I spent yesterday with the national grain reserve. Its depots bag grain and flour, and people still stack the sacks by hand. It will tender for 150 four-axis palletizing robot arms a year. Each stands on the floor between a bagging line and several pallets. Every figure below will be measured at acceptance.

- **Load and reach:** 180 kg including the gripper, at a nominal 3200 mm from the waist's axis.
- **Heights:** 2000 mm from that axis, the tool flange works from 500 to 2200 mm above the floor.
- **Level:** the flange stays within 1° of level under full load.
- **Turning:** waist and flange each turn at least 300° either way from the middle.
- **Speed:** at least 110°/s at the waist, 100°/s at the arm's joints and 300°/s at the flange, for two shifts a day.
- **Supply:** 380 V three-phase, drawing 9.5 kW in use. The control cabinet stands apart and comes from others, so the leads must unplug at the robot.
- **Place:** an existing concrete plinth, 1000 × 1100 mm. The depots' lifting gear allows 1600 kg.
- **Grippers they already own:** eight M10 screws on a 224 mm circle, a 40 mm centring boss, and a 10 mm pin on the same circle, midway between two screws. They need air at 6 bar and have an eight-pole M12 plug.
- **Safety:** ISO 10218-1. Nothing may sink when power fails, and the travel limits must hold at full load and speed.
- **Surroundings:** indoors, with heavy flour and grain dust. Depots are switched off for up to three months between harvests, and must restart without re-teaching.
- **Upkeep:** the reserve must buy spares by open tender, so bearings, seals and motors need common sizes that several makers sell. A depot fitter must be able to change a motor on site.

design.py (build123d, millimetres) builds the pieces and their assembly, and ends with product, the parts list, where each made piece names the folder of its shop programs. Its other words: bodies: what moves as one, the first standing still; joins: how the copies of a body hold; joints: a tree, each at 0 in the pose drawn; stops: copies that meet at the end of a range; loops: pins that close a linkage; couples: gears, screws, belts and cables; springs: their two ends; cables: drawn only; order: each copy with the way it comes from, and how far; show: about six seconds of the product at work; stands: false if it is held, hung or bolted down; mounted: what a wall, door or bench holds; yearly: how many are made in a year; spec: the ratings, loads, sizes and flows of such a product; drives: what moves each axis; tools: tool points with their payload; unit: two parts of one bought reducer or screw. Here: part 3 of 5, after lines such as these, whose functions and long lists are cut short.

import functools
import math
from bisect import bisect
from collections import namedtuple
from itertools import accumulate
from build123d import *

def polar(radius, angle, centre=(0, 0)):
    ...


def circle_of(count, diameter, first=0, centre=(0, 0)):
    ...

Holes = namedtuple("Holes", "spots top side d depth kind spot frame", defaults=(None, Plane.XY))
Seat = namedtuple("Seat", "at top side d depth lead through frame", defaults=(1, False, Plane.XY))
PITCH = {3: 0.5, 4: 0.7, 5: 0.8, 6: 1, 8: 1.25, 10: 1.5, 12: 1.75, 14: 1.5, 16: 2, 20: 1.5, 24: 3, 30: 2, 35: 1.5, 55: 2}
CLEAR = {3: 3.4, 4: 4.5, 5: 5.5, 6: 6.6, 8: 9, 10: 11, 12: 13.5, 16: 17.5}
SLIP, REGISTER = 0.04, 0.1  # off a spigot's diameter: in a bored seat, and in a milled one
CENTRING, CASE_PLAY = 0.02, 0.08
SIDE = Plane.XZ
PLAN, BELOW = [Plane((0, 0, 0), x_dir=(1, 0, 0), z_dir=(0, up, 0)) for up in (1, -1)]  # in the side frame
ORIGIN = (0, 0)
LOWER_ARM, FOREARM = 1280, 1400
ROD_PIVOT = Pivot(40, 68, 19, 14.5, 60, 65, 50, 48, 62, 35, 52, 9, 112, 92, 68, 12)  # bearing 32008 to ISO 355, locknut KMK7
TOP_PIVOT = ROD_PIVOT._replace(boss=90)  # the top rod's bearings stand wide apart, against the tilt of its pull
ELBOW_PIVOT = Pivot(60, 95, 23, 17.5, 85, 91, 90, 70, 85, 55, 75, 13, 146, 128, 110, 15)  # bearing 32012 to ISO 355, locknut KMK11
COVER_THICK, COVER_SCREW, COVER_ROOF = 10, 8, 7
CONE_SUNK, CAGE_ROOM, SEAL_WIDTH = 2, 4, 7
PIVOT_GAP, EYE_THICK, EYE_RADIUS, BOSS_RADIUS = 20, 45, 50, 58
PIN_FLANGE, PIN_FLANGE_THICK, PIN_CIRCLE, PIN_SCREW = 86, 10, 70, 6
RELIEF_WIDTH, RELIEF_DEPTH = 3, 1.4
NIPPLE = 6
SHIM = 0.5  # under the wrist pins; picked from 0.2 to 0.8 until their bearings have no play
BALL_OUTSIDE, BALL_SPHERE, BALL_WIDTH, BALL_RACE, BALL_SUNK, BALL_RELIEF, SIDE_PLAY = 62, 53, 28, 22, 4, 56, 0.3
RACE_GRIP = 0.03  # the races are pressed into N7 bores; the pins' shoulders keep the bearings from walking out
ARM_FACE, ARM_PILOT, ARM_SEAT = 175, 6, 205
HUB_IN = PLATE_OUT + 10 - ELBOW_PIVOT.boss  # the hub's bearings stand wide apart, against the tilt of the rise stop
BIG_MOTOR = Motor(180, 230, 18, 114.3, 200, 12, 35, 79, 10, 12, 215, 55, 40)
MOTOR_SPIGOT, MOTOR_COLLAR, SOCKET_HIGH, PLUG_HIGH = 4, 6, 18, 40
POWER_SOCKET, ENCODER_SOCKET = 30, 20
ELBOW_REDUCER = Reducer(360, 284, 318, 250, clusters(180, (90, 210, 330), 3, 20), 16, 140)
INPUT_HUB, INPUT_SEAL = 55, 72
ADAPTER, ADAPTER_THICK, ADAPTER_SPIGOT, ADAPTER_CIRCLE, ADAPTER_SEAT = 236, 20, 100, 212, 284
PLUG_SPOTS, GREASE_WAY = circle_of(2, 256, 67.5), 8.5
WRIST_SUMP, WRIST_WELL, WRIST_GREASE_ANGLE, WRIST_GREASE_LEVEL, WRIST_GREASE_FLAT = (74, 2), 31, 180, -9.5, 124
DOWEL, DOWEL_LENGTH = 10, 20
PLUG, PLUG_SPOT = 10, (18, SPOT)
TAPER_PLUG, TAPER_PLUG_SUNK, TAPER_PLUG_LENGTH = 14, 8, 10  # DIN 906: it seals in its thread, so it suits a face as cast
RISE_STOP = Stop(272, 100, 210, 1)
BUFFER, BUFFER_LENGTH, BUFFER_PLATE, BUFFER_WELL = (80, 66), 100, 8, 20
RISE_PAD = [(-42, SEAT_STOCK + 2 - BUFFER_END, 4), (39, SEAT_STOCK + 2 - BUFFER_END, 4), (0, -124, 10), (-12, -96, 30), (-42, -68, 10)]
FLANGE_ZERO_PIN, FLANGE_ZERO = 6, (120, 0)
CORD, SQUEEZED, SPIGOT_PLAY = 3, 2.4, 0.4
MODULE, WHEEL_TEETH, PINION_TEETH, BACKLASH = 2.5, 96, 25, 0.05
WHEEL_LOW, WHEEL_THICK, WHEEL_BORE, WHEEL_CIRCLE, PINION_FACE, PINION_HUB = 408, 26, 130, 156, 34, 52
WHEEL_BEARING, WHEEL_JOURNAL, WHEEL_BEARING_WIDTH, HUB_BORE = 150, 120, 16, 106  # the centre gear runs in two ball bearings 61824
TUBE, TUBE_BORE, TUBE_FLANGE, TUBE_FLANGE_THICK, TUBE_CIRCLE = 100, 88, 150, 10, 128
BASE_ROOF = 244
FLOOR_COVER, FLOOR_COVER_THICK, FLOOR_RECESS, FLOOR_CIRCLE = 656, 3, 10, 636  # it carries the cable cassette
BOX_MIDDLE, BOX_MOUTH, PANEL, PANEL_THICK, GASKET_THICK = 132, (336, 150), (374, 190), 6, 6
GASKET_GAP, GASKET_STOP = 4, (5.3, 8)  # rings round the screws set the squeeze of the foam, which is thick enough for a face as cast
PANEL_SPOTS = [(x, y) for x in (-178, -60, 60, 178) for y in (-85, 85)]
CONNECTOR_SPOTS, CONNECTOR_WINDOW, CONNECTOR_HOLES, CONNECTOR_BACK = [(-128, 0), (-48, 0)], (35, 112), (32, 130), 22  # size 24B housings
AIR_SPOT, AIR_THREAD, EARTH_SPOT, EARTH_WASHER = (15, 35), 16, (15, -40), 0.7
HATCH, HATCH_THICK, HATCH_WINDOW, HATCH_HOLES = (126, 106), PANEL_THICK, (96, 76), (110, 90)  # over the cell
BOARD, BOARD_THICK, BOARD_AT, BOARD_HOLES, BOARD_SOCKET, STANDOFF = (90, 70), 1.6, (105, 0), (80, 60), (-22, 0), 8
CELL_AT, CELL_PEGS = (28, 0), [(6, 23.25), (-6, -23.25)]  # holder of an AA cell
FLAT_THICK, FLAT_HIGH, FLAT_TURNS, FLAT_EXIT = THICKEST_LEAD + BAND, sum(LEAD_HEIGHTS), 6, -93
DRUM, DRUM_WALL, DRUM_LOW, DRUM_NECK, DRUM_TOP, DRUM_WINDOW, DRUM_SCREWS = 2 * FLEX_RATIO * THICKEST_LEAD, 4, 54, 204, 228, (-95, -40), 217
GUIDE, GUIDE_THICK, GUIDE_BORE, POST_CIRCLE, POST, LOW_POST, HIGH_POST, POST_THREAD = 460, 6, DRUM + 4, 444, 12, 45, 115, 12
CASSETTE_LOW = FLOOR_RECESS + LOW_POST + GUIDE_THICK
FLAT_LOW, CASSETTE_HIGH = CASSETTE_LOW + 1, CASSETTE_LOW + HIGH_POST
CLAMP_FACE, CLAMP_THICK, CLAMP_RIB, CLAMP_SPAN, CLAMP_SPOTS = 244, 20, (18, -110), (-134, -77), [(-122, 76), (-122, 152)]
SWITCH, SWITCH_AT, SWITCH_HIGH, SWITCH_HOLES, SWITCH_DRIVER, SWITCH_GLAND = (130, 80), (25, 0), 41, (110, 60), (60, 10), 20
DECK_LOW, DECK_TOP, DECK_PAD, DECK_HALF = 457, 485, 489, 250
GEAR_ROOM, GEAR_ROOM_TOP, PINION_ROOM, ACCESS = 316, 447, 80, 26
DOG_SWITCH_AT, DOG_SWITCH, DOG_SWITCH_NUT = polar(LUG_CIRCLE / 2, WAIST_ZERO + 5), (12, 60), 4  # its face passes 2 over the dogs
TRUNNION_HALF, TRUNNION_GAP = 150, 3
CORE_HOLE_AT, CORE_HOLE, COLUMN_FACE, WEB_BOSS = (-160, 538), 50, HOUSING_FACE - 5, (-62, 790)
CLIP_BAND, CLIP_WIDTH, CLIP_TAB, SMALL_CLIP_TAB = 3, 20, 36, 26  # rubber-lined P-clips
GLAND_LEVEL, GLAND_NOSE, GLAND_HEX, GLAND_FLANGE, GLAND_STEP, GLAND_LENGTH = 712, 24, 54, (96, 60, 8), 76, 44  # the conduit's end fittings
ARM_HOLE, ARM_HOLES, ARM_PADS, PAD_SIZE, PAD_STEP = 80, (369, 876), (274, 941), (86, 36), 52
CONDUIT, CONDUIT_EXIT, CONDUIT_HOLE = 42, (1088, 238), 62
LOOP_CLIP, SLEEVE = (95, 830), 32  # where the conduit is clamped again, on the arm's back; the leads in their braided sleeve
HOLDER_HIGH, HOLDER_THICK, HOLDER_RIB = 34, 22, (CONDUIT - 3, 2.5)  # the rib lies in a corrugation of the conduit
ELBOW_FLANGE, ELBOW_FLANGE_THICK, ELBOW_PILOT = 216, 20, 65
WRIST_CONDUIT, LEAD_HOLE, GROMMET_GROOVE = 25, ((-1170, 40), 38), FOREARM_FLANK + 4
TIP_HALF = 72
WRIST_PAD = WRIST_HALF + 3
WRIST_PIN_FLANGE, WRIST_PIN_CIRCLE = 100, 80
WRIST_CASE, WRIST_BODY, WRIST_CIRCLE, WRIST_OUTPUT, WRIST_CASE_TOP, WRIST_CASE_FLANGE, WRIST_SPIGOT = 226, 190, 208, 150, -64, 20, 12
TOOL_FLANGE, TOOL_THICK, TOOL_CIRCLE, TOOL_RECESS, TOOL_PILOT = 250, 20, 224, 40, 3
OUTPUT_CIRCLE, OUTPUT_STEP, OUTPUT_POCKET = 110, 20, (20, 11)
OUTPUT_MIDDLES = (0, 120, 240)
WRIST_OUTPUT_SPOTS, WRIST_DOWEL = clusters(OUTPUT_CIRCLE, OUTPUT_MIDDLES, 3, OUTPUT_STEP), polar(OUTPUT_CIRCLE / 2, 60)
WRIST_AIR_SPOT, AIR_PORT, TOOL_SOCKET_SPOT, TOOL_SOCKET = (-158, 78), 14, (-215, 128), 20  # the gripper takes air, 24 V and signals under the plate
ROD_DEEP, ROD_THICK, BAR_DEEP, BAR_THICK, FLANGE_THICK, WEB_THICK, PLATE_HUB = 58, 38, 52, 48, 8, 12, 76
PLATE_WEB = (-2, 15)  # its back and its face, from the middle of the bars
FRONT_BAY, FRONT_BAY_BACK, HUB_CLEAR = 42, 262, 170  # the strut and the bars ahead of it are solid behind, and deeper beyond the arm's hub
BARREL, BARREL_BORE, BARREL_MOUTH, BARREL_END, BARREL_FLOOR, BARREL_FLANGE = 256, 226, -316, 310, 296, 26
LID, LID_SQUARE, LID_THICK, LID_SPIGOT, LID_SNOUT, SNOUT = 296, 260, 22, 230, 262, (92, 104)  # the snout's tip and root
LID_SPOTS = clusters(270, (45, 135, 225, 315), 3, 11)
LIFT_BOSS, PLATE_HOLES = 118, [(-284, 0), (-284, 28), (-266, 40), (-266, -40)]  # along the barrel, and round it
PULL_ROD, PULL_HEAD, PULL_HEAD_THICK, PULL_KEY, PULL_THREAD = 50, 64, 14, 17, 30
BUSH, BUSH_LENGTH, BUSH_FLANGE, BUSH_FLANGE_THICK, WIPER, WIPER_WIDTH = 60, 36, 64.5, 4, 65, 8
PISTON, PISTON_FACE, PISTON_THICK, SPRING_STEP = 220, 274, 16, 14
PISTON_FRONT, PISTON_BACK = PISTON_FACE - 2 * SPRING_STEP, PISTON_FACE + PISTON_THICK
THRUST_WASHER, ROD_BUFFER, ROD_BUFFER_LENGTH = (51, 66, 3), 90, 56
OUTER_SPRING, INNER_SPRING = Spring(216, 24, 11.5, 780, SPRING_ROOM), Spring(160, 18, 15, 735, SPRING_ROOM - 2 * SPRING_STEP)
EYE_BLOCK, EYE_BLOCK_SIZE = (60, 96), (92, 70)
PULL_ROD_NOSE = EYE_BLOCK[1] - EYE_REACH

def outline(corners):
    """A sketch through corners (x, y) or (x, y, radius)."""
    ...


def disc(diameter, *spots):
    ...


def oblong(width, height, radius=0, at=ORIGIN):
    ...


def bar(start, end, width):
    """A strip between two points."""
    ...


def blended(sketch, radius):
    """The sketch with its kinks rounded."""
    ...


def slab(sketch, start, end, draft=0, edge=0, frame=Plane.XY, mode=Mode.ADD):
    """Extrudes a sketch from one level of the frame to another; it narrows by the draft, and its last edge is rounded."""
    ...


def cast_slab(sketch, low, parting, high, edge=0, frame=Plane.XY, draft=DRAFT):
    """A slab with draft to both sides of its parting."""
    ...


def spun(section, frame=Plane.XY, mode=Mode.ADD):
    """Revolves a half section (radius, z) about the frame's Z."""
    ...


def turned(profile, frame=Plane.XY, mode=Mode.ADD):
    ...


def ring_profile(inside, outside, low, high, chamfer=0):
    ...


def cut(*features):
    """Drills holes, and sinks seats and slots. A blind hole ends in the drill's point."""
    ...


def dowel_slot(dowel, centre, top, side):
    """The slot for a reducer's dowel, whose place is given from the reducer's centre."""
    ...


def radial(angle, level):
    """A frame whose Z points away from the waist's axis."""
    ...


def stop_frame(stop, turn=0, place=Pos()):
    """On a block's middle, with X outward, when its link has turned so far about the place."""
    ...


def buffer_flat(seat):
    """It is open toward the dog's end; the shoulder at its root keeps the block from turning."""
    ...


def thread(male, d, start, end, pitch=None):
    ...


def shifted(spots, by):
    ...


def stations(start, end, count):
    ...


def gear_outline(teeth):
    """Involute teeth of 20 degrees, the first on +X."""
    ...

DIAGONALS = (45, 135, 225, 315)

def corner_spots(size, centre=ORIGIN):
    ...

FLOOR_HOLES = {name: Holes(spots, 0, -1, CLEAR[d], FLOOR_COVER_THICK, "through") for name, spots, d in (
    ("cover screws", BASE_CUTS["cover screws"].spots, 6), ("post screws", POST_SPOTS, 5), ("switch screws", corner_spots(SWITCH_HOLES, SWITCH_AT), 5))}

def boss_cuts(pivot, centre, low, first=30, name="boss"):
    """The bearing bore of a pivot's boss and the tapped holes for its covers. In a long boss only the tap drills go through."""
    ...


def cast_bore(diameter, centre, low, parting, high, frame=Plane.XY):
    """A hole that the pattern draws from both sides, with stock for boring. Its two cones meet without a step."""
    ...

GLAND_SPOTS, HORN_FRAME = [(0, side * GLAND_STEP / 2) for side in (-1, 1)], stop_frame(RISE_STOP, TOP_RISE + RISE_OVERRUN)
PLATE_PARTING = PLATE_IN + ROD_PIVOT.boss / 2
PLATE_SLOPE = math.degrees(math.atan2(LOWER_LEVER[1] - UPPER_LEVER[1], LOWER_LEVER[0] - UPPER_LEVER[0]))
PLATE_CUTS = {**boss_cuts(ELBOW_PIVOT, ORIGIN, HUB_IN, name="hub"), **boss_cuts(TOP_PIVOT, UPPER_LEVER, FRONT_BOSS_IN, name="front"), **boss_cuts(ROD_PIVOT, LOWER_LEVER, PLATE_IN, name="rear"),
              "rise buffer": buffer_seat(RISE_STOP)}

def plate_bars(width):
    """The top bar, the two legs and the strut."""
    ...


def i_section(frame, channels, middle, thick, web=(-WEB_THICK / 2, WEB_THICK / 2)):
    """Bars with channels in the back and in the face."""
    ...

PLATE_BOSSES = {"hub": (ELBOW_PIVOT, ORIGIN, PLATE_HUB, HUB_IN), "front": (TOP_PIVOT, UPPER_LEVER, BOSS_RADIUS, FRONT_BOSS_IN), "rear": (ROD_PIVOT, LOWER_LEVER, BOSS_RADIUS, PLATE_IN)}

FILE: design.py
def plate_body(stock=0):
    frame = blended(plate_bars(BAR_DEEP) + [disc(2 * radius + 5, centre) for _, centre, radius, _ in PLATE_BOSSES.values()], 9)
    channels = plate_bars(BAR_DEEP - 2 * FLANGE_THICK) - [disc(2 * radius + 6, centre) for _, centre, radius, _ in PLATE_BOSSES.values()]
    bay = bar(polar(FRONT_BAY - 600, PLATE_SLOPE), polar(FRONT_BAY, PLATE_SLOPE), 1000)
    with BuildPart() as plate:
        i_section(frame, (blended(channels - bay, 6), blended(channels, 6)), PLATE_PARTING, BAR_THICK, PLATE_WEB)
        slab(blended((plate_bars(BAR_DEEP - 7) & bay) - disc(2 * HUB_CLEAR), 6), PLATE_PARTING - BAR_THICK / 2 + 1, FRONT_BAY_BACK, 1.5, 2)
        cast_slab(outline(RISE_PAD), RISE_STOP.level - BUFFER[1] / 2, PLATE_PARTING, PLATE_PARTING + 8, 2, stop_frame(RISE_STOP), 1)
        for pivot, centre, radius, face in PLATE_BOSSES.values():
            low, high = face - stock, face + pivot.boss + stock
            cast_slab(disc(2 * radius - 2, centre), low, PLATE_PARTING, high, draft=1)
            cast_bore(pivot.outside, centre, low, PLATE_PARTING, high)
    return plate.part


def make_elbow_plate():
    with BuildPart() as plate:
        add(plate_body())
        buffer_flat(PLATE_CUTS["rise buffer"])
        cut(*PLATE_CUTS.values())
    return plate.part


def rod_cuts(length):
    """The pin at the origin is screwed to the outer face, the other to the inner face."""
    ends = {"first": (ORIGIN, 1), "second": ((length, 0), -1)}
    return {**{f"{end} bore": Seat(at, EYE_THICK / 2, 1, ROD_PIVOT.shank, EYE_THICK, 1, True) for end, (at, _) in ends.items()},
            **{f"{end} screws": Holes(circle_of(6, PIN_CIRCLE, 0, at), side * EYE_THICK / 2, side, PIN_SCREW, EYE_THICK, "tap through") for end, (at, side) in ends.items()}}


def rod_body(length, stock=0):
    ends = [ORIGIN, (length, 0)]
    frame = blended(bar(*ends, ROD_DEEP) + disc(2 * EYE_RADIUS, *ends), 70)
    ribs = [oblong(FLANGE_THICK, ROD_DEEP, at=(length * k / 3, 0)) for k in (1, 2)]
    pockets = blended(bar(*ends, ROD_DEEP - 2 * FLANGE_THICK) - disc(2 * EYE_RADIUS + 4, *ends) - ribs, 6)
    with BuildPart() as rod:
        i_section(frame, (pockets, pockets), 0, ROD_THICK)
        cast_slab(disc(2 * EYE_RADIUS - 5, *ends), -EYE_THICK / 2 - stock, 0, EYE_THICK / 2 + stock)
        for end in ends:
            cast_bore(ROD_PIVOT.shank, end, -EYE_THICK / 2 - stock, 0, EYE_THICK / 2 + stock)
    return rod.part


def levelling_rod(length):
    with BuildPart() as rod:
        add(rod_body(length))
        cut(*rod_cuts(length).values())
    return rod.part


def make_top_rod():
    return levelling_rod(FOREARM)


def make_rear_rod():
    return levelling_rod(LOWER_ARM)


# ======== Balancer

BARREL_AXIS = Plane.YZ
BARREL_PAD = BARREL_END + 3
TRUNNION_DEPTH = BALL_SUNK + BALL_RACE
BARREL_CUTS = {
    "lid seat": Seat(ORIGIN, BARREL_MOUTH, -1, LID_SPIGOT, 8, frame=BARREL_AXIS),
    "lid screws": Holes(LID_SPOTS, BARREL_MOUTH, -1, 10, BARREL_FLANGE, "tap through", frame=BARREL_AXIS),
    "cap bore": Seat(ORIGIN, BARREL_PAD, 1, ROD_PIVOT.outside, BARREL_PAD - BARREL_FLOOR, frame=BARREL_AXIS),
    "cap screws": Holes(circle_of(6, ROD_PIVOT.circle, 30), BARREL_PAD, 1, COVER_SCREW, BARREL_PAD - BARREL_FLOOR, "tap through", frame=BARREL_AXIS),
    "near trunnion": Seat(ORIGIN, TRUNNION_HALF, 1, BALL_OUTSIDE - RACE_GRIP, TRUNNION_DEPTH),
    "far trunnion": Seat(ORIGIN, -TRUNNION_HALF, -1, BALL_OUTSIDE - RACE_GRIP, TRUNNION_DEPTH),
    "lifting hole": Holes([(LIFT_BOSS, 0)], BARREL / 2 + 10, 1, 12, 14, "tap", frame=PLAN),
    "near relief": Seat(ORIGIN, TRUNNION_HALF - TRUNNION_DEPTH, 1, BALL_RELIEF, CAGE_ROOM + 1, 0),
    "far relief": Seat(ORIGIN, TRUNNION_DEPTH - TRUNNION_HALF, -1, BALL_RELIEF, CAGE_ROOM + 1, 0),
    **{f"plate hole {k + 1}": Holes([(along, 0)], BARREL / 2, 1, 4, 6, "blind", frame=Plane.XY.rotated((-angle, 0, 0))) for k, (along, angle) in enumerate(PLATE_HOLES)},
}


def lid_outline():
    return blended(disc(LID) & oblong(LID_SQUARE, LID_SQUARE), 10)


def barrel_solid(stock=0):
    r = BARREL / 2
    with BuildPart() as barrel:
        spun(outline([(0, BARREL_MOUTH + 1), (r, BARREL_MOUTH + 1), (r, BARREL_END - 4, 10), (60, BARREL_END), (0, BARREL_END)]), BARREL_AXIS)
        slab(lid_outline(), BARREL_MOUTH - stock, BARREL_MOUTH + BARREL_FLANGE, frame=BARREL_AXIS)
        slab(disc(ROD_PIVOT.cover + 4), BARREL_END - 2, BARREL_PAD + stock, frame=BARREL_AXIS)
        for side in (-1, 1):
            slab(disc(104), side * (r - 16), side * (TRUNNION_HALF + stock), 8)
            fillet(barrel.edges(Select.NEW), 10)
        slab(disc(46, (LIFT_BOSS, 0)), r - 6, r + 10, 8, 2, PLAN)
        fillet(barrel.edges(Select.NEW), 4)
    return barrel.part


def barrel_room():
    with BuildPart() as room:
        slab(disc(BARREL_BORE), BARREL_MOUTH - 10, BARREL_FLOOR, edge=4, frame=BARREL_AXIS)
        slab(disc(ROD_PIVOT.outside - 8), BARREL_FLOOR - 1, BARREL_PAD + 10, frame=BARREL_AXIS)
    return room.part


def make_balancer_barrel():
    with BuildPart() as barrel:
        add(barrel_solid())
        add(barrel_room(), mode=Mode.SUBTRACT)
        cut(*BARREL_CUTS.values())
    return barrel.part


OUTER_PILOT, INNER_PILOT = [s.outer / 2 - s.wire - 1 for s in (OUTER_SPRING, INNER_SPRING)]
FRONT_BUSH, REAR_BUSH = LID_THICK - WIPER_WIDTH - BUSH_FLANGE_THICK, BUSH_FLANGE_THICK - LID_SNOUT  # where their flanges bear
LID_STEPS = [(INNER_PILOT, -6 - 2 * SPRING_STEP, 2), (INNER_PILOT, -6 - SPRING_STEP), (OUTER_PILOT, -6 - SPRING_STEP, 2), (OUTER_PILOT, -6), ((LID_SPIGOT - REGISTER) / 2, -6, 1), ((LID_SPIGOT - REGISTER) / 2, 0)]
LID_PROFILE = [(BUSH / 2, REAR_BUSH, 1), (WIPER / 2, REAR_BUSH), (WIPER / 2, -LID_SNOUT, 1), (SNOUT[0] / 2, -LID_SNOUT), (SNOUT[1] / 2, LID_STEPS[0][1]), *LID_STEPS,
               (LID / 2, 0), (LID / 2, LID_THICK), (WIPER / 2, LID_THICK, 1), (WIPER / 2, FRONT_BUSH), (BUSH / 2, FRONT_BUSH, 1)]
GREASE_ROOM = [(0, FRONT_BUSH - BUSH_LENGTH), (44, FRONT_BUSH - BUSH_LENGTH, 2), (44, -36, 4), (36, -60, 20), (36, REAR_BUSH + BUSH_LENGTH, 4), (0, REAR_BUSH + BUSH_LENGTH)]  # between the bushes
LID_HOLES = Holes(LID_SPOTS, LID_THICK, 1, CLEAR[10], LID_THICK, "through")
LID_NIPPLE = Holes([(41, 0)], LID_THICK, 1, NIPPLE, 8, "tap")
LID_GREASE_WAY = LID_NIPPLE._replace(d=NIPPLE - PITCH[NIPPLE], depth=LID_THICK - FRONT_BUSH + BUSH_LENGTH + 2, kind="through")


def make_balancer_lid():
    with BuildPart() as lid:
        turned(LID_PROFILE)
        slab(lid_outline(), -LID_SNOUT - 1, LID_THICK + 1, mode=Mode.INTERSECT)
        spun(outline(GREASE_ROOM), mode=Mode.SUBTRACT)
        cut(LID_HOLES, LID_GREASE_WAY)
        cut(LID_NIPPLE)
    return lid.part


EYE_END = Plane.YZ
EYE_CUTS = {
    **boss_cuts(ROD_PIVOT, ORIGIN, -ROD_PIVOT.boss / 2),
    "rod thread": Holes([ORIGIN], EYE_BLOCK[1], 1, PULL_THREAD, 38, "tap", frame=EYE_END),
    "set screw": Holes([(sum(EYE_BLOCK) / 2, 0)], EYE_BLOCK_SIZE[0] / 2, 1, 8, (EYE_BLOCK_SIZE[0] - PULL_THREAD) / 2 + 1, "tap through", frame=PLAN),
    "fixture holes": Holes([(sum(EYE_BLOCK) / 2, y) for y in (-33, 33)], EYE_BLOCK_SIZE[1] / 2, 1, 12, 18, "tap"),
}


def rod_eye_body(stock=0):
    half, (start, end) = ROD_PIVOT.boss / 2, EYE_BLOCK
    with BuildPart() as eye:
        cast_slab(blended(disc(2 * BOSS_RADIUS - 2) + oblong(start + 4, EYE_BLOCK_SIZE[0] - 8, at=(start / 2 + 2, 0)), 3), 3 - half, 0, half - 3)
        cast_slab(disc(ROD_PIVOT.cover), -half - stock, 0, half + stock, draft=1)
        cast_slab(oblong(end + 6 - start, EYE_BLOCK_SIZE[0], 4, ((start + end + 6) / 2, 0)), -EYE_BLOCK_SIZE[1] / 2, 0, EYE_BLOCK_SIZE[1] / 2, 2)
        if not stock:
            slab(oblong(200, 200), end, end + 10, frame=EYE_END, mode=Mode.SUBTRACT)
        cast_bore(ROD_PIVOT.outside, ORIGIN, -half - stock, 0, half + stock)
    return eye.part


def make_rod_eye():
    with BuildPart() as eye:
        add(rod_eye_body())
        cut(*EYE_CUTS.values())
    return eye.part


# ======== Turned pieces: profiles of (radius, z, chamfer), and their holes

def turned_piece(profile, *features):
    with BuildPart() as piece:
        turned(profile)
        cut(*features)
    return piece.part


def threaded_end(d, shoulder, length):
    """A thread that runs from its tip, toward +Z, to a relief at the shoulder."""
    root = d / 2 - RELIEF_DEPTH
    return [(0, shoulder - length), (d / 2, shoulder - length, 1.5), (d / 2, shoulder - RELIEF_WIDTH), (root, shoulder - RELIEF_WIDTH), (root, shoulder)]


def journal(pivot, shoulder):
    """The end of a pin that carries two bearings and their locknut."""
    end = shoulder - (pivot.boss - 2 * CONE_SUNK - 1)
    return [*threaded_end(pivot.thread, end, pivot.nut_high + 4), (pivot.bore / 2, end, 1), (pivot.bore / 2, shoulder)]


def journal_thread(pivot, shoulder):
    (_, tip), _, (_, last) = journal(pivot, shoulder)[:3]
    return thread(True, pivot.thread, (0, 0, tip), (0, 0, last))


def pin_head(shank, flange, thick):
    r = (ROD_PIVOT.shank - SLIP) / 2
    return [(r, -shank, 1), (r, 0), (flange / 2, 0, 0.5), (flange / 2, thick, 1), (0, thick)]


def stub_journal(shank, width, play=0):
    end, r = -shank - width + 1, (ROD_PIVOT.bore - play) / 2
    return [(0, end), (r, end, 1), (r, -shank)]


PIN_SHANK = EYE_THICK + PIVOT_GAP + CONE_SUNK
TRUNNION_SHANK = EYE_THICK + TRUNNION_GAP + BALL_SUNK - (BALL_WIDTH - BALL_RACE) / 2 - SIDE_PLAY
WRIST_SHANK, WRIST_PIN_THICK = SHIM + WRIST_PAD - TIP_HALF + CONE_SUNK, 8
SHIM_BORE = ROD_PIVOT.shank + 1
PIVOT_PIN = journal(ROD_PIVOT, -PIN_SHANK) + pin_head(PIN_SHANK, PIN_FLANGE, PIN_FLANGE_THICK)
TOP_ROD_PIN = journal(TOP_PIVOT, -PIN_SHANK) + pin_head(PIN_SHANK, PIN_FLANGE, PIN_FLANGE_THICK)
TRUNNION_PIN = stub_journal(TRUNNION_SHANK, BALL_WIDTH, CENTRING) + pin_head(TRUNNION_SHANK, PIN_FLANGE, PIN_FLANGE_THICK)
WRIST_PIN = stub_journal(WRIST_SHANK, ROD_PIVOT.width) + pin_head(WRIST_SHANK, WRIST_PIN_FLANGE, WRIST_PIN_THICK)
PIN_HOLES = Holes(circle_of(6, PIN_CIRCLE), PIN_FLANGE_THICK - PIN_SCREW, 1, CLEAR[PIN_SCREW], PIN_FLANGE_THICK - PIN_SCREW, "through", (11, PIN_SCREW))
WRIST_PIN_HOLES = Holes(circle_of(6, WRIST_PIN_CIRCLE), WRIST_PIN_THICK, 1, CLEAR[COVER_SCREW], WRIST_PIN_THICK, "through")


def make_top_rod_pin():
    return turned_piece(TOP_ROD_PIN, PIN_HOLES)


def make_pivot_pin():
    return turned_piece(PIVOT_PIN, PIN_HOLES)


def make_trunnion_pin():
    return turned_piece(TRUNNION_PIN, PIN_HOLES)


def make_wrist_pin():
    return turned_piece(WRIST_PIN, WRIST_PIN_HOLES)


def make_wrist_shim():
    with BuildPart() as piece:
        slab(disc(WRIST_PIN_FLANGE) - disc(SHIM_BORE) - disc(WRIST_PIN_HOLES.d, *WRIST_PIN_HOLES.spots), 0, SHIM)
    return piece.part


def cover_spigot(pivot):
    return CONE_SUNK + pivot.width - pivot.cup


def cover_rim(pivot):
    """The spigot that clamps a bearing's cup, and the flange."""
    r = (pivot.outside - SLIP) / 2
    return [(pivot.front / 2, -cover_spigot(pivot)), (r, -cover_spigot(pivot), 0.3), (r, 0), (pivot.cover / 2, 0, 0.5), (pivot.cover / 2, COVER_THICK, 1)]


def cap_profile(pivot):
    top = pivot.room + COVER_ROOF
    return [(0, pivot.room), (pivot.nut / 2 + 2, pivot.room), (pivot.nut / 2 + 2, 0), (pivot.front / 2, 0), *cover_rim(pivot), (pivot.dome / 2, COVER_THICK), (pivot.dome / 2, top, 1.5), (0, top)]


def seal_ring_profile(pivot):
    lip = pivot.shank / 2 + 2
    return [(lip, SEAL_WIDTH), (pivot.seal / 2, SEAL_WIDTH), (pivot.seal / 2, -0.5), (pivot.front / 2, -1.5), *cover_rim(pivot), (lip, COVER_THICK, 0.5)]


def cover_holes(pivot):
    return Holes(circle_of(6, pivot.circle, 30), COVER_THICK, 1, CLEAR[COVER_SCREW], COVER_THICK, "through")


def nipple_hole(pivot):
    return Holes([ORIGIN], pivot.room + COVER_ROOF, 1, NIPPLE, COVER_ROOF, "tap through")


def spacer_profile(pivot, boss):
    """It is faced to the measured cups and boss, so that the covers nip the stack."""
    return ring_profile(pivot.back, pivot.outside - 0.1, 0, boss - 2 * (CONE_SUNK + pivot.width), 0.5)


# A groove and four holes take grease from the nipple in the forearm's tip to both bearings.
SPACER_MIDDLE = TIP_HALF - CONE_SUNK - ROD_PIVOT.width
SPACER_GROOVE = (ROD_PIVOT.outside - 3, SPACER_MIDDLE - 6, SPACER_MIDDLE + 6)
SPACER_HOLES = [Holes([ORIGIN], ROD_PIVOT.outside / 2, 1, 5, 5, "through", frame=radial(angle, SPACER_MIDDLE)) for angle in DIAGONALS]


def make_pivot_cap():
    return turned_piece(cap_profile(ROD_PIVOT), cover_holes(ROD_PIVOT), nipple_hole(ROD_PIVOT))


def make_elbow_cap():
    return turned_piece(cap_profile(ELBOW_PIVOT), cover_holes(ELBOW_PIVOT), nipple_hole(ELBOW_PIVOT))


def make_seal_ring():
    return turned_piece(seal_ring_profile(ROD_PIVOT), cover_holes(ROD_PIVOT))


def make_elbow_seal_ring():
    return turned_piece(seal_ring_profile(ELBOW_PIVOT), cover_holes(ELBOW_PIVOT))


def make_pivot_spacer():
    return turned_piece(spacer_profile(ROD_PIVOT, ROD_PIVOT.boss))


def make_elbow_spacer():
    return turned_piece(spacer_profile(ELBOW_PIVOT, ELBOW_PIVOT.boss))


def make_top_rod_spacer():
    return turned_piece(spacer_profile(TOP_PIVOT, TOP_PIVOT.boss))


def make_wrist_spacer():
    with BuildPart() as spacer:
        turned(spacer_profile(ROD_PIVOT, 2 * TIP_HALF))
        turned(ring_profile(SPACER_GROOVE[0], ROD_PIVOT.outside, *SPACER_GROOVE[1:]), mode=Mode.SUBTRACT)
        cut(*SPACER_HOLES)
    return spacer.part


# The elbow shaft points to -Z, like the pins.
ELBOW_SHOULDER = ARM_SEAT - HUB_IN - CONE_SUNK
ELBOW_SHAFT = [*journal(ELBOW_PIVOT, ELBOW_SHOULDER), (ELBOW_PIVOT.shank / 2, ELBOW_SHOULDER, 1), (ELBOW_PIVOT.shank / 2, -46), (62, -28), (62, -ELBOW_FLANGE_THICK),
               (ELBOW_FLANGE / 2, -ELBOW_FLANGE_THICK, 2), (ELBOW_FLANGE / 2, 0, 1), ((ELBOW_PILOT - REGISTER) / 2, 0), ((ELBOW_PILOT - REGISTER) / 2, 8, 1), (0, 8)]
ELBOW_SHAFT_HOLES = Holes([(x, -y) for x, y in ELBOW_REDUCER.output_spots], -ELBOW_FLANGE_THICK, -1, CLEAR[16], ELBOW_FLANGE_THICK, "through")


def make_elbow_shaft():
    return turned_piece(ELBOW_SHAFT, ELBOW_SHAFT_HOLES)


# The motor's face is at z = 0.
ADAPTER_TOP = ADAPTER_THICK + SEAL_WIDTH + 1
ADAPTER_PROFILE = [(INPUT_HUB / 2 + 2, MOTOR_SPIGOT + 2), (BIG_MOTOR.spigot / 2, MOTOR_SPIGOT + 2), (BIG_MOTOR.spigot / 2, 0, 1), (ADAPTER / 2, 0, 1), (ADAPTER / 2, ADAPTER_THICK, 1),
                   ((ADAPTER_SPIGOT - CENTRING) / 2, ADAPTER_THICK), ((ADAPTER_SPIGOT - CENTRING) / 2, ADAPTER_TOP, 1), (INPUT_SEAL / 2, ADAPTER_TOP, 1), (INPUT_SEAL / 2, ADAPTER_THICK), (INPUT_HUB / 2 + 2, ADAPTER_THICK)]
ADAPTER_HOLES = [Holes(circle_of(4, ADAPTER_CIRCLE), 0, -1, CLEAR[10], ADAPTER_THICK, "through"), Holes(circle_of(4, BIG_MOTOR.circle, 45), 0, -1, 12, ADAPTER_THICK, "tap through")]


def make_motor_adapter():
    return turned_piece(ADAPTER_PROFILE, *ADAPTER_HOLES)


TUBE_LENGTH = DECK_PAD + 4 - BASE_ROOF - 2
TUBE_PROFILE = [(TUBE_BORE / 2, -TUBE_FLANGE_THICK, 2), (TUBE_FLANGE / 2, -TUBE_FLANGE_THICK, 1), (TUBE_FLANGE / 2, 0, 0.5), ((TUBE - SLIP) / 2, 0), ((TUBE - SLIP) / 2, TUBE_LENGTH, 1.5), (TUBE_BORE / 2, TUBE_LENGTH, 2)]
TUBE_HOLES = Holes(circle_of(4, TUBE_CIRCLE, 45), -TUBE_FLANGE_THICK, -1, CLEAR[8], TUBE_FLANGE_THICK, "through")


def make_cable_tube():
    return turned_piece(TUBE_PROFILE, TUBE_HOLES)


WHEEL_TIP, WHEEL_SHOULDER, WHEEL_SOCKET = MODULE * (WHEEL_TEETH + 2) / 2, GEAR_ROOM_TOP - WHEEL_LOW, 15
WHEEL_TOP = WHEEL_SHOULDER + WHEEL_BEARING_WIDTH
WHEEL_PROFILE = [(WHEEL_BORE / 2, 0, 0.5), (WHEEL_TIP, 0, 0.5), (WHEEL_TIP, WHEEL_THICK, 0.5), (WHEEL_JOURNAL / 2 + 4, WHEEL_THICK), (WHEEL_JOURNAL / 2 + 4, WHEEL_SHOULDER, 0.5), (WHEEL_JOURNAL / 2, WHEEL_SHOULDER),
                 (WHEEL_JOURNAL / 2, WHEEL_TOP, 1), (HUB_BORE / 2, WHEEL_TOP, 0.5), (HUB_BORE / 2, WHEEL_SOCKET), (WHEEL_BORE / 2, WHEEL_SOCKET)]
WHEEL_HOLES = Holes(circle_of(8, WHEEL_CIRCLE), WHEEL_THICK, 1, CLEAR[8], WHEEL_THICK, "through")
PINION_TIP = MODULE * (PINION_TEETH + 2) / 2
PINION_PROFILE = [(BIG_MOTOR.shaft / 2, 0, 0.5), (PINION_HUB / 2, 0, 1), (PINION_HUB / 2, BIG_MOTOR.reach - PINION_FACE), (PINION_TIP, BIG_MOTOR.reach - PINION_FACE, 0.5), (PINION_TIP, BIG_MOTOR.reach, 0.5), (BIG_MOTOR.shaft / 2, BIG_MOTOR.reach, 0.5)]
KEYWAY_DEPTH = 3.3  # DIN 6885
PINION_WASHER = ring_profile(CLEAR[12], 48, 0, 6, 0.5)


def make_waist_wheel():
    with BuildPart() as wheel:
        turned(WHEEL_PROFILE)
        slab(gear_outline(WHEEL_TEETH), -1, WHEEL_TOP + 1, mode=Mode.INTERSECT)
        cut(WHEEL_HOLES)
    return wheel.part


def keyway(motor, play=0):
    return oblong(motor.shaft / 2 + KEYWAY_DEPTH - 4 * play, motor.key - play, at=((motor.shaft / 2 + KEYWAY_DEPTH) / 2, 0))


def make_waist_pinion():
    with BuildPart() as pinion:
        turned(PINION_PROFILE)
        slab(gear_outline(PINION_TEETH), -1, BIG_MOTOR.reach + 1, mode=Mode.INTERSECT)
        slab(keyway(BIG_MOTOR), 0, BIG_MOTOR.reach, mode=Mode.SUBTRACT)
    return pinion.part


def make_pinion_washer():
    return turned_piece(PINION_WASHER)


# The tool's face is at z = 0 and looks to +Z.
TOOL_FLOOR, WRIST_GREASE_FRAME = TOOL_PILOT - TOOL_THICK, radial(WRIST_GREASE_ANGLE, WRIST_GREASE_LEVEL)
TOOL_PROFILE = [(10, -8), (TOOL_RECESS / 2, -8), (TOOL_RECESS / 2, 0, 1), (TOOL_FLANGE / 2, 0, 1), (TOOL_FLANGE / 2, -TOOL_THICK, 1), (WRIST_OUTPUT / 2, -TOOL_THICK, 0.5), (WRIST_OUTPUT / 2, TOOL_FLOOR),
                (WRIST_SUMP[0] / 2, TOOL_FLOOR), (WRIST_SUMP[0] / 2, TOOL_FLOOR + WRIST_SUMP[1]), (10, TOOL_FLOOR + WRIST_SUMP[1])]

TOOL_HOLES = {
    "tool screws": Holes(circle_of(8, TOOL_CIRCLE, 22.5), 0, 1, 10, TOOL_THICK, "tap through"),
    "tool pin": Holes([polar(TOOL_CIRCLE / 2, 270)], 0, 1, DOWEL, TOOL_THICK, "ream through"),  # it clocks the gripper, on the screws' circle as in ISO 9409-1
    "zero hole": Holes([FLANGE_ZERO], 0, 1, FLANGE_ZERO_PIN, TOOL_THICK, "ream through"),
    "output screws": Holes(WRIST_OUTPUT_SPOTS, -OUTPUT_POCKET[1], 1, CLEAR[10], TOOL_THICK - TOOL_PILOT - OUTPUT_POCKET[1], "through"),
    "dowel slot": dowel_slot(WRIST_DOWEL, ORIGIN, 0, 1)._replace(depth=TOOL_THICK - TOOL_PILOT + 1),
    "grease well": Holes([polar(WRIST_WELL, WRIST_GREASE_ANGLE)], TOOL_FLOOR + WRIST_SUMP[1], -1, GREASE_WAY, WRIST_GREASE_LEVEL - TOOL_FLOOR - WRIST_SUMP[1], "blind"),
    "grease way": Holes([ORIGIN], WRIST_GREASE_FLAT, 1, GREASE_WAY, WRIST_GREASE_FLAT - WRIST_WELL, "blind", frame=WRIST_GREASE_FRAME),
    "grease plug": Holes([ORIGIN], WRIST_GREASE_FLAT, 1, PLUG, 12, "tap", frame=WRIST_GREASE_FRAME),
}


def make_tool_flange():
    with BuildPart() as flange:
        turned(TOOL_PROFILE)
        with BuildSketch():
            for middle in OUTPUT_MIDDLES:
                with BuildLine(mode=Mode.PRIVATE) as arc:
                    CenterArc(ORIGIN, OUTPUT_CIRCLE / 2, middle - OUTPUT_STEP, 2 * OUTPUT_STEP)
                SlotArc(arc.line.edge(), OUTPUT_POCKET[0])
        extrude(amount=-OUTPUT_POCKET[1], mode=Mode.SUBTRACT)
        slab(oblong(2 * TOOL_THICK, 40), WRIST_GREASE_FLAT, TOOL_FLANGE, frame=WRIST_GREASE_FRAME, mode=Mode.SUBTRACT)
        cut(*TOOL_HOLES.values())
    return flange.part


# The balancer's rod and piston point their tails to -Z, with z = 0 at the trunnion.
PULL_NECK, PULL_THREAD_LENGTH, PULL_PLAY = PISTON_BACK - PULL_HEAD_THICK, 34, 0.08
KEY_DEPTH, KEY_HOLE = 18, (PULL_KEY - 0.5, 22)  # the hexagon socket by which the rod is turned
BUSH_PRESS = 0.09  # on the diameter; the bore is wider by as much as it closes
PULL_ROD_PROFILE = [(0, -PISTON_BACK), (PULL_HEAD / 2, -PISTON_BACK, 1), (PULL_HEAD / 2, -PULL_NECK, 0.5), ((PULL_ROD - PULL_PLAY) / 2, -PULL_NECK), ((PULL_ROD - PULL_PLAY) / 2, -PULL_ROD_NOSE, 2),
                    *[(r, -z, *rest) for r, z, *rest in threaded_end(PULL_THREAD, PULL_ROD_NOSE, PULL_THREAD_LENGTH)][::-1]]
WASHER_SEAT = PULL_NECK - THRUST_WASHER[2]
PISTON_PROFILE = [(PULL_ROD / 2, -WASHER_SEAT, 0.5), (THRUST_WASHER[1] / 2 + 0.5, -WASHER_SEAT), (THRUST_WASHER[1] / 2 + 0.5, -PISTON_BACK, 1), (PISTON / 2, -PISTON_BACK, 2), (PISTON / 2, -PISTON_FACE, 2), (OUTER_PILOT, -PISTON_FACE),
                  (OUTER_PILOT, SPRING_STEP - PISTON_FACE, 2), (INNER_PILOT, SPRING_STEP - PISTON_FACE), (INNER_PILOT, -PISTON_FRONT, 2), (PULL_ROD / 2, -PISTON_FRONT, 1)]
BUSH_PROFILE = [((PULL_ROD + BUSH_PRESS) / 2, -BUSH_FLANGE_THICK, 1), (BUSH_FLANGE / 2, -BUSH_FLANGE_THICK, 0.5), (BUSH_FLANGE / 2, 0, 0.3),
                ((BUSH + BUSH_PRESS) / 2, 0), ((BUSH + BUSH_PRESS) / 2, BUSH_LENGTH, 1), ((PULL_ROD + BUSH_PRESS) / 2, BUSH_LENGTH, 1)]


def make_balancer_rod():
    with BuildPart() as rod:
        turned(PULL_ROD_PROFILE)
        slab(disc(KEY_HOLE[0]), -PISTON_BACK, KEY_HOLE[1] - PISTON_BACK, mode=Mode.SUBTRACT)
        slab(hexagon(PULL_KEY), -PISTON_BACK, KEY_DEPTH - PISTON_BACK, mode=Mode.SUBTRACT)
    return rod.part


def make_piston():
    return turned_piece(PISTON_PROFILE)


def make_rod_bush():
    return turned_piece(BUSH_PROFILE)


def coil(spring):
    # Together they pull 12.6 kN as fitted and 25.4 kN at full lean. With the curvature factor each wire then goes from 330 to 670 MPa:
    # Goodman gives 1.05 as coiled, and 1.4 shot peened. The outer keeps 67 from solid, the inner 57.
    return turned_piece(ring_profile(spring.outer - 2 * spring.wire, spring.outer, 0, spring.fitted))


def make_outer_spring():
    return coil(OUTER_SPRING)


def make_inner_spring():
    return coil(INNER_SPRING)


# ======== Connector panel and battery board

CONNECTOR_SCREW_SPOTS = [spot for centre in CONNECTOR_SPOTS for spot in corner_spots(CONNECTOR_HOLES, centre)]
PANEL_HOLES = {
    "panel screws": Holes(PANEL_SPOTS, PANEL_THICK, 1, CLEAR[5], PANEL_THICK, "through"),
    "air union": Holes([AIR_SPOT], PANEL_THICK, 1, AIR_THREAD + 0.5, PANEL_THICK, "through"),
    "connector screws": Holes(CONNECTOR_SCREW_SPOTS, PANEL_THICK, 1, 4, PANEL_THICK, "tap through"),
    "earth screw": Holes([EARTH_SPOT], PANEL_THICK, 1, 6, PANEL_THICK, "tap through"),
    "cover screws": Holes(corner_spots(HATCH_HOLES, BOARD_AT), PANEL_THICK, 1, 5, PANEL_THICK, "tap through"),
}
PANEL_WINDOWS = [*[(centre, CONNECTOR_WINDOW) for centre in CONNECTOR_SPOTS], (BOARD_AT, HATCH_WINDOW)]
HATCH_SCREWS = Holes(corner_spots(HATCH_HOLES), HATCH_THICK, 1, CLEAR[5], HATCH_THICK, "through")
HATCH_POSTS = Holes(corner_spots(BOARD_HOLES), HATCH_THICK, 1, 3, HATCH_THICK, "tap through")
PANEL_CORNER, WINDOW_CORNER, GASKET_HOLE = 12, 3, GASKET_STOP[1] + 0.4
HATCH_CORNER = (HATCH[0] - HATCH_HOLES[0]) / 2


def make_connector_panel():
    with BuildPart() as panel:
        slab(oblong(*PANEL, PANEL_CORNER), 0, PANEL_THICK)
        for centre, size in PANEL_WINDOWS:
            slab(oblong(*size, WINDOW_CORNER, centre), 0, PANEL_THICK, mode=Mode.SUBTRACT)
        cut(*PANEL_HOLES.values())
    return panel.part


def make_panel_gasket():
    with BuildPart() as gasket:
        slab(oblong(*PANEL, PANEL_CORNER) - oblong(*BOX_MOUTH, PANEL_CORNER) - disc(GASKET_HOLE, *PANEL_SPOTS), 0, GASKET_THICK)
    return gasket.part


def make_battery_cover():
    with BuildPart() as cover:
        slab(oblong(*HATCH, HATCH_CORNER), 0, HATCH_THICK)
        cut(HATCH_SCREWS, HATCH_POSTS)
    return cover.part


def make_cover_gasket():
    with BuildPart() as gasket:
        slab(oblong(*HATCH, HATCH_CORNER) - oblong(*HATCH_WINDOW, WINDOW_CORNER) - disc(GASKET_HOLE, *HATCH_SCREWS.spots), 0, GASKET_THICK)
    return gasket.part


def make_battery_board():
    with BuildPart() as board:
        slab(oblong(*BOARD), 0, BOARD_THICK)
        cut(Holes(corner_spots(BOARD_HOLES), BOARD_THICK, 1, 3.2, BOARD_THICK, "through"), Holes(shifted(CELL_PEGS, CELL_AT), BOARD_THICK, 1, 2.65, BOARD_THICK, "through"))
    return board.part


# ======== Bought: screws, bearings, seals and fittings

HEADS = {3: (5.5, 2.5), 4: (7, 3), 5: (8.5, 4), 6: (10, 5), 8: (13, 6), 10: (16, 8), 12: (18, 10), 16: (24, 14)}  # ISO 4762: head, key


def hexagon(across):
    return outline(circle_of(6, across / math.cos(math.radians(30))))


@functools.cache
def screw(d, length):
    head, key = HEADS[d]
    with BuildPart() as piece:
        turned([(0, -length), (d / 2, -length, min(0.6, 0.12 * d)), (d / 2, 0), (head / 2, 0), (head / 2, d, 0.08 * d), (0, d)])
        slab(hexagon(key), d, 0.45 * d, mode=Mode.SUBTRACT)
    return piece.part


SET_SCREW_LENGTH = 30


def make_set_screw():
    with BuildPart() as piece:
        turned([(0, -SET_SCREW_LENGTH), (2.5, -SET_SCREW_LENGTH), (2.5, 2 - SET_SCREW_LENGTH), (4, 2 - SET_SCREW_LENGTH, 0.6), (4, 0, 0.6), (0, 0)])
        slab(hexagon(4), 0, -5, mode=Mode.SUBTRACT)
    return piece.part


def nut(d, across, high):
    with BuildPart() as piece:
        turned([(d / 2, 0), (0.58 * across, 0, 0.09 * across), (0.58 * across, high, 0.09 * across), (d / 2, high)])
        slab(hexagon(across), 0, high, mode=Mode.INTERSECT)
    return piece.part


def washer(bore, outside, thick):
    return turned_piece(ring_profile(bore, outside, 0, thick))


def make_dowel():
    return turned_piece(ring_profile(0, DOWEL, 0, DOWEL_LENGTH, 1))


def make_grease_plug():
    with BuildPart() as plug:
        turned([(0, 2 - PLUG), (PLUG / 2, 2 - PLUG, 0.6), (PLUG / 2, 0), (PLUG / 2 + 2, 0), (PLUG / 2 + 2, 4, 0.5), (0, 4)])
        slab(hexagon(PLUG / 2), 4, -1, mode=Mode.SUBTRACT)
    return plug.part


def make_taper_plug():
    with BuildPart() as plug:
        turned(ring_profile(0, TAPER_PLUG, -TAPER_PLUG_SUNK - TAPER_PLUG_LENGTH, -TAPER_PLUG_SUNK, 0.6))
        slab(hexagon(TAPER_PLUG / 2), 0, -TAPER_PLUG_SUNK - 5, mode=Mode.SUBTRACT)
    return plug.part


BUFFER_SCREW = Holes([ORIGIN], BUFFER_PLATE, 1, CLEAR[12], BUFFER_PLATE, "through", (BUFFER_WELL, BUFFER_LENGTH))


def make_buffer():
    """A block that is cast onto a steel plate; its screw sits at the bottom of a well."""
    with BuildPart() as block:
        slab(oblong(*BUFFER, 6), 0, BUFFER_LENGTH, edge=3)
        cut(BUFFER_SCREW)
    return block.part


def make_rod_buffer():
    return turned_piece(ring_profile(PULL_ROD - 1.5, ROD_BUFFER, 0, ROD_BUFFER_LENGTH, 1.5))


def make_grease_nipple():
    with BuildPart() as nipple:
        turned([(0, -5.5), (3, -5.5, 0.5), (3, 3), (2, 6), (3.2, 8), (2, 10), (0, 10)])
        slab(hexagon(7), 0, 3)
    return nipple.part


def race(pivot, z):
    """The radius of the cup's track, so far from the cone's back face."""
    return pivot.front / 2 - 0.2 - (z - pivot.width + pivot.cup) * math.tan(math.radians(14))


def bearing_cone(pivot):
    """With its rollers and their cage, which stands out past both faces of the cup; the back face is at z = 0."""
    proud, rib, small = pivot.width - pivot.cup, pivot.bore / 2 + 6, race(pivot, pivot.width)
    return turned_piece([(pivot.bore / 2, 0, 1), (rib, 0), (rib, 1), (race(pivot, proud) - 0.5, 1), (race(pivot, proud), proud), (small, pivot.width),
                         (small - 0.5, pivot.width + 1.5), (small - 3, pivot.width + 1.5), (small - 3, pivot.width), (pivot.bore / 2, pivot.width, 0.5)])


def bearing_cup(pivot):
    proud = pivot.width - pivot.cup
    return turned_piece([(race(pivot, proud) + 0.05, proud), (pivot.outside / 2, proud, 0.3), (pivot.outside / 2, pivot.width, 1), (race(pivot, pivot.width) + 0.05, pivot.width)])


def make_trunnion_ball():
    with BuildPart() as ring:
        Sphere(BALL_SPHERE / 2)
        turned(ring_profile(ROD_PIVOT.bore, BALL_OUTSIDE, -BALL_WIDTH / 2, BALL_WIDTH / 2, 0.6), mode=Mode.INTERSECT)
    return ring.part


def make_trunnion_race():
    with BuildPart() as ring:
        turned(ring_profile(0, BALL_OUTSIDE, -BALL_RACE / 2, BALL_RACE / 2, 1))
        Sphere(BALL_SPHERE / 2 + 0.03, mode=Mode.SUBTRACT)
    return ring.part


def wheel_bearing(inner):
    """One ring of the ball bearing over the waist wheel; the balls go with the inner."""
    bore, outside = (WHEEL_JOURNAL, WHEEL_JOURNAL + 9) if inner else (WHEEL_BEARING - 9, WHEEL_BEARING)
    with BuildPart() as ring:
        turned(ring_profile(bore, outside, 0, WHEEL_BEARING_WIDTH, 0.5))
        with Locations((0, 0, WHEEL_BEARING_WIDTH / 2)):
            Torus((WHEEL_JOURNAL + WHEEL_BEARING) / 4, 4.5 if inner else 4.52, mode=Mode.ADD if inner else Mode.SUBTRACT)
    return ring.part


def locknut(pivot):
    with BuildPart() as ring:
        turned([(pivot.thread / 2, 0), (pivot.nut / 2, 0, 2), (pivot.nut / 2, pivot.nut_high, 0.5), (pivot.thread / 2, pivot.nut_high)])
        with PolarLocations(pivot.nut / 2, 4):
            Box(5, 6, 3 * pivot.nut_high, mode=Mode.SUBTRACT)
    return ring.part


def lip_seal(shaft, outside, width=SEAL_WIDTH):
    r, big = shaft / 2, outside / 2
    return turned_piece([(r - 0.1, 1), (r + 1.5, 0), (big, 0, 0.5), (big, width, 0.5), (r + 1, width), (r + 1, 3)])


def o_ring(bore):
    with BuildPart() as ring:
        Torus((bore + CORD) / 2, CORD / 2)
    return ring.part


def cord_groove(bore, level, side):
    """The groove for an O-ring in a face that looks along side * Z."""
    return turned(ring_profile(bore - 0.4, bore + 7.8, *sorted((level, level - side * SQUEEZED))), mode=Mode.SUBTRACT)


HOLDER_HOLES = Holes([(side * PAD_STEP / 2, 0) for side in (-1, 1)], 0, -1, 8, 15, "tap")


def conduit_grip(start, end, rib, frame=Plane.XY):
    """A bore of the conduit's size, with a rib at one level."""
    (bore, wide), r = HOLDER_RIB, CONDUIT / 2
    turned([(0, start), (r, start), (r, rib - wide / 2), (bore / 2, rib - wide / 2), (bore / 2, rib + wide / 2), (r, rib + wide / 2), (r, end), (0, end)], frame, Mode.SUBTRACT)


def conduit_holder(nose=0):
    """With a nose it takes the conduit's end, and a cap nut closes a rubber insert on the leads."""
    axis, half = SIDE.shift_origin((0, 0, HOLDER_HIGH)), HOLDER_THICK / 2
    with BuildPart() as holder:
        slab(outline([(-34, 0), (34, 0), (34, 24, 6), (27, HOLDER_HIGH + 27, 18), (-27, HOLDER_HIGH + 27, 18), (-34, 24, 6)]), -half, half, frame=SIDE)
        if nose:
            slab(disc(GLAND_HEX - 2), half, half + nose, frame=axis)
            slab(hexagon(GLAND_HEX), half + nose / 2, half + nose - 2, frame=axis)
        conduit_grip(-half, half, 0, axis)
        slab(disc(SLEEVE), 0, half + nose, frame=axis, mode=Mode.SUBTRACT)
        cut(HOLDER_HOLES)
    return holder.part


GLAND_HOLES = Holes(GLAND_SPOTS, GLAND_FLANGE[2], 1, CLEAR[8], GLAND_FLANGE[2], "through")


def make_flange_gland():
    """The conduit ends in it, and an insert in its flange holds the leads."""
    long, wide, thick = GLAND_FLANGE
    with BuildPart() as gland:
        slab(oblong(wide, long, 12), 0, thick)
        slab(disc(GLAND_HEX - 2), thick, GLAND_LENGTH, edge=2)
        slab(hexagon(GLAND_HEX), GLAND_LENGTH / 2, GLAND_LENGTH - 6)
        conduit_grip(0, GLAND_LENGTH, GLAND_LENGTH - 12)
        cut(GLAND_HOLES)
    return gland.part


CLAMP_HOLES = Holes(CLAMP_SPOTS, CLAMP_FACE + CLAMP_THICK, 1, CLEAR[6], CLAMP_THICK, "through", frame=Plane.YZ)


def make_harness_clamp():
    middle = FLAT_LOW + FLAT_HIGH / 2
    with BuildPart() as clamp:
        body = oblong(CLAMP_SPAN[1] - CLAMP_SPAN[0], FLAT_HIGH + 8, 4, (sum(CLAMP_SPAN) / 2, middle))
        slab(body - oblong(FLAT_THICK, FLAT_HIGH, 2, (FLAT_EXIT, middle)), CLAMP_FACE, CLAMP_FACE + CLAMP_THICK, frame=Plane.YZ)
        cut(CLAMP_HOLES)
    return clamp.part


SWITCH_FEET = Holes(FLOOR_HOLES["switch screws"].spots, 0, -1, 5, 10, "tap")
SWITCH_END = SWITCH_AT[0] + SWITCH[0] / 2 + SWITCH_GLAND


def make_limit_switch():
    with BuildPart() as switch:
        slab(oblong(*SWITCH, 6, SWITCH_AT), 0, SWITCH_HIGH, edge=2)
        slab(disc(SWITCH_GLAND, (0, SWITCH_HIGH / 2)), SWITCH_END - SWITCH_GLAND, SWITCH_END, edge=2, frame=Plane.YZ)
        cut(SWITCH_FEET, Seat(ORIGIN, SWITCH_HIGH, 1, 12.1, 20, 0))
    return switch.part


def make_switch_driver():
    with BuildPart() as driver:
        slab(disc(12), SWITCH_HIGH - 20, DRUM_LOW - FLOOR_RECESS - 0.5)
        slab(oblong(*SWITCH_DRIVER, 2), DRUM_LOW - FLOOR_RECESS - 0.5, CASSETTE_LOW - FLOOR_RECESS - 1)
    return driver.part


def make_dog_switch():
    return turned_piece([(0, 0), (DOG_SWITCH[0] / 2, 0, 0.5), (DOG_SWITCH[0] / 2, DOG_SWITCH[1] - 10), (4, DOG_SWITCH[1] - 10), (4, DOG_SWITCH[1], 1), (0, DOG_SWITCH[1])])


LOW_POST_HOLE, HIGH_POST_HOLES = Holes([ORIGIN], 0, -1, 5, 10, "tap"), [Holes([ORIGIN], top, side, 5, 10, "tap") for top, side in ((0, -1), (HIGH_POST, 1))]


def make_low_post():
    with BuildPart() as post:
        slab(hexagon(10), 0, LOW_POST)
        turned(ring_profile(0, 5, LOW_POST, LOW_POST + POST_THREAD))
        cut(LOW_POST_HOLE)
    return post.part


def make_high_post():
    return turned_piece(ring_profile(0, POST, 0, HIGH_POST, 0.5), *HIGH_POST_HOLES)


CONNECTOR_FLANGE, PUSH_IN_HIGH, UNION_THREAD, UNION_BACK, UNION_NUT, STUD_THREAD = 5, 22, 15, 26, 5, 9


def make_connector():
    """A bulkhead housing with its insert and locking levers."""
    wide, long = CONNECTOR_WINDOW
    with BuildPart() as housing:
        slab(oblong(45, 140, 4), 0, CONNECTOR_FLANGE)
        slab(oblong(43, 120, 5), CONNECTOR_FLANGE, 29, edge=1)
        slab(oblong(wide - 2, long - 4, 2), -CONNECTOR_BACK, 0)
        slab(oblong(wide, long - 2, 3), 29, 18, mode=Mode.SUBTRACT)
        slab(disc(3, *[(x, y) for x in (-8, 8) for y in stations(-42, 42, 8)]), 18, 8, mode=Mode.SUBTRACT)
        for end in (-1, 1):
            slab(oblong(49, 8, 2, (0, end * 52)) - oblong(40, 12, at=(0, end * 52)), 12, 44)
            slab(oblong(20, 8, 2, (0, end * 63)), 12, 40)
            slab(oblong(49, 19, 2, (0, end * 57.5)) - oblong(44, 12, at=(0, end * 53)) - [oblong(20, 14, at=(x, end * 65)) for x in (-20, 20)], 38, 44)
        cut(Holes(corner_spots(CONNECTOR_HOLES), CONNECTOR_FLANGE, 1, CLEAR[4], CONNECTOR_FLANGE, "through"))
    return housing.part


def push_in(d, threaded, behind):
    """A fitting for 8 mm hose, with its hexagon on z = 0."""
    with BuildPart() as fitting:
        turned([(4, -behind), *[(7, -behind), (7, -threaded)] * (behind > threaded), (d / 2, -threaded, 0.6), (d / 2, 6), (7.5, 6), (7.5, PUSH_IN_HIGH, 1), (4, PUSH_IN_HIGH)])
        slab(hexagon(d + 3) - disc(8), 0, 6)
    return fitting.part


def make_tool_socket():
    """Its hexagon lies on z = 0, and its lead is moulded on behind."""
    with BuildPart() as socket:
        turned([(0, -24), (6, -24, 1), (6, -9), (TOOL_SOCKET / 2, -9, 0.6), (TOOL_SOCKET / 2, 0), (7.5, 0), (7.5, 14, 0.5), (5.5, 14), (5.5, 6), (4, 6), (4, 13), (0, 13)])
        slab(hexagon(24) - disc(14), 0, 4)
    return socket.part


def p_clip(conduit, tab):
    """Its screw stands on the origin, and its loop lies along Y."""
    centre = (-tab, conduit / 2 + CLIP_BAND)
    with BuildPart() as clip:
        band = disc(conduit + 2 * CLIP_BAND, centre) + outline([(-tab, 0), (10, 0), (10, CLIP_BAND), (-tab, CLIP_BAND)])
        slab(band - disc(conduit, centre), -CLIP_WIDTH / 2, CLIP_WIDTH / 2, frame=Plane.XZ)
        cut(Holes([ORIGIN], CLIP_BAND, 1, CLEAR[8], CLIP_BAND, "through"))
    return clip.part


def make_core_plug():
    r = CORE_HOLE / 2
    with BuildPart() as plug:
        turned([(0, -10), (r + 0.8, -10, 2), (r + 0.8, 0), (r + 3, 0), (r + 3, 3, 1), (0, 3)])
    return plug.part


def make_lead_grommet():
    """Its groove takes the wall between a flange and a barbed lip."""
    r = LEAD_HOLE[1] / 2
    with BuildPart() as grommet:
        turned([(0, -GROMMET_GROOVE - 6), (r - 2, -GROMMET_GROOVE - 6), (r + 2.5, -GROMMET_GROOVE - 1), (r + 2.5, -GROMMET_GROOVE), (r, -GROMMET_GROOVE), (r, 0), (r + 3, 0), (r + 3, 3, 1), (0, 3)])
        slab(disc(WRIST_CONDUIT), -GROMMET_GROOVE - 6, 3, mode=Mode.SUBTRACT)
    return grommet.part


def make_board_post():
    with BuildPart() as post:
        slab(hexagon(5.5), 0, STANDOFF)
        turned(ring_profile(0, 3, -4, 0))
        cut(Holes([ORIGIN], STANDOFF, 1, 3, 5, "tap"))
    return post.part


def make_earth_lug():
    with BuildPart() as lug:
        slab(disc(12) + oblong(22, 6, at=(11, 0)) - disc(6.4), 0, 1)
    return lug.part


# ======== Bought: servo motors, shaft toward +Z, sockets toward -Y

def motor_levels(motor):
    """The back of the frame, of the brake and of the encoder."""
    return list(accumulate((-motor.stack, -motor.brake, -motor.encoder)))


def motor_sockets(motor):
    """The mouths of the power and the encoder socket."""
    frame, _, encoder = motor_levels(motor)
    return [Pos(0, -reach - SOCKET_HIGH, z) * Rot(90, 0, 0) for reach, z in ((motor.square / 2 - 2, frame + 30), (motor.square * 0.3, encoder + 14))]


def motor_bearing_size(motor):
    return motor.shaft + 5, 2 * motor.shaft + 10, round(motor.shaft / 2.2)


def motor_frame(motor):
    half, (back, _, _) = motor.square / 2, motor_levels(motor)
    _, outside, width = motor_bearing_size(motor)
    screws = circle_of(4, motor.circle, 45)
    with BuildPart() as frame:
        slab(oblong(motor.square, motor.square) & disc(motor.corner), 0, -motor.flange)
        slab(blended(oblong(motor.square - 4, motor.square - 4) - [oblong(3 * motor.screw + 20, 3 * motor.screw + 20, at=polar(motor.circle / 2 + 22, a)) for a in DIAGONALS], 3), -motor.flange, back, edge=2)
        turned([(0, 0), ((motor.spigot - CENTRING) / 2, 0), ((motor.spigot - CENTRING) / 2, MOTOR_SPIGOT, 0.5), (0, MOTOR_SPIGOT)])
        turned(ring_profile(0, POWER_SOCKET, -SOCKET_HIGH - 1, 0), Plane(motor_sockets(motor)[0]))
        turned([(0, back), (motor.shaft / 2 + 4, back), (motor.shaft / 2 + 4, back + 3), (outside / 2, back + 3), (outside / 2, back + 3 + width), (half - 14, back + 3 + width), (half - 14, -3 - width), (outside / 2, -3 - width),
                (outside / 2, -3), (motor.shaft / 2 + 3, -3), (motor.shaft / 2 + 3, MOTOR_SPIGOT), (0, MOTOR_SPIGOT)], mode=Mode.SUBTRACT)
        cut(Holes(screws, 0, 1, CLEAR[motor.screw], motor.flange, "through"))
    return frame.part


def winding_span(motor):
    width = motor_bearing_size(motor)[2]
    return -motor.stack + width + 8, -width - 8


def motor_stator(motor):
    (low, high), bore, outside = winding_span(motor), motor.square / 4 + 1, motor.square / 2 - 14
    head = (high - low) / 8
    return turned_piece([(bore + 4, low, 3), (outside - 6, low, 3), (outside - 6, low + head), (outside, low + head), (outside, high - head), (outside - 6, high - head), (outside - 6, high, 3),
                         (bore + 4, high, 3), (bore + 4, high - head), (bore, high - head), (bore, low + head), (bore + 4, low + head)])


def shaft_hole(motor):
    return Holes([ORIGIN], motor.reach, 1, motor.end_screw, round(2.7 * motor.end_screw), "tap")
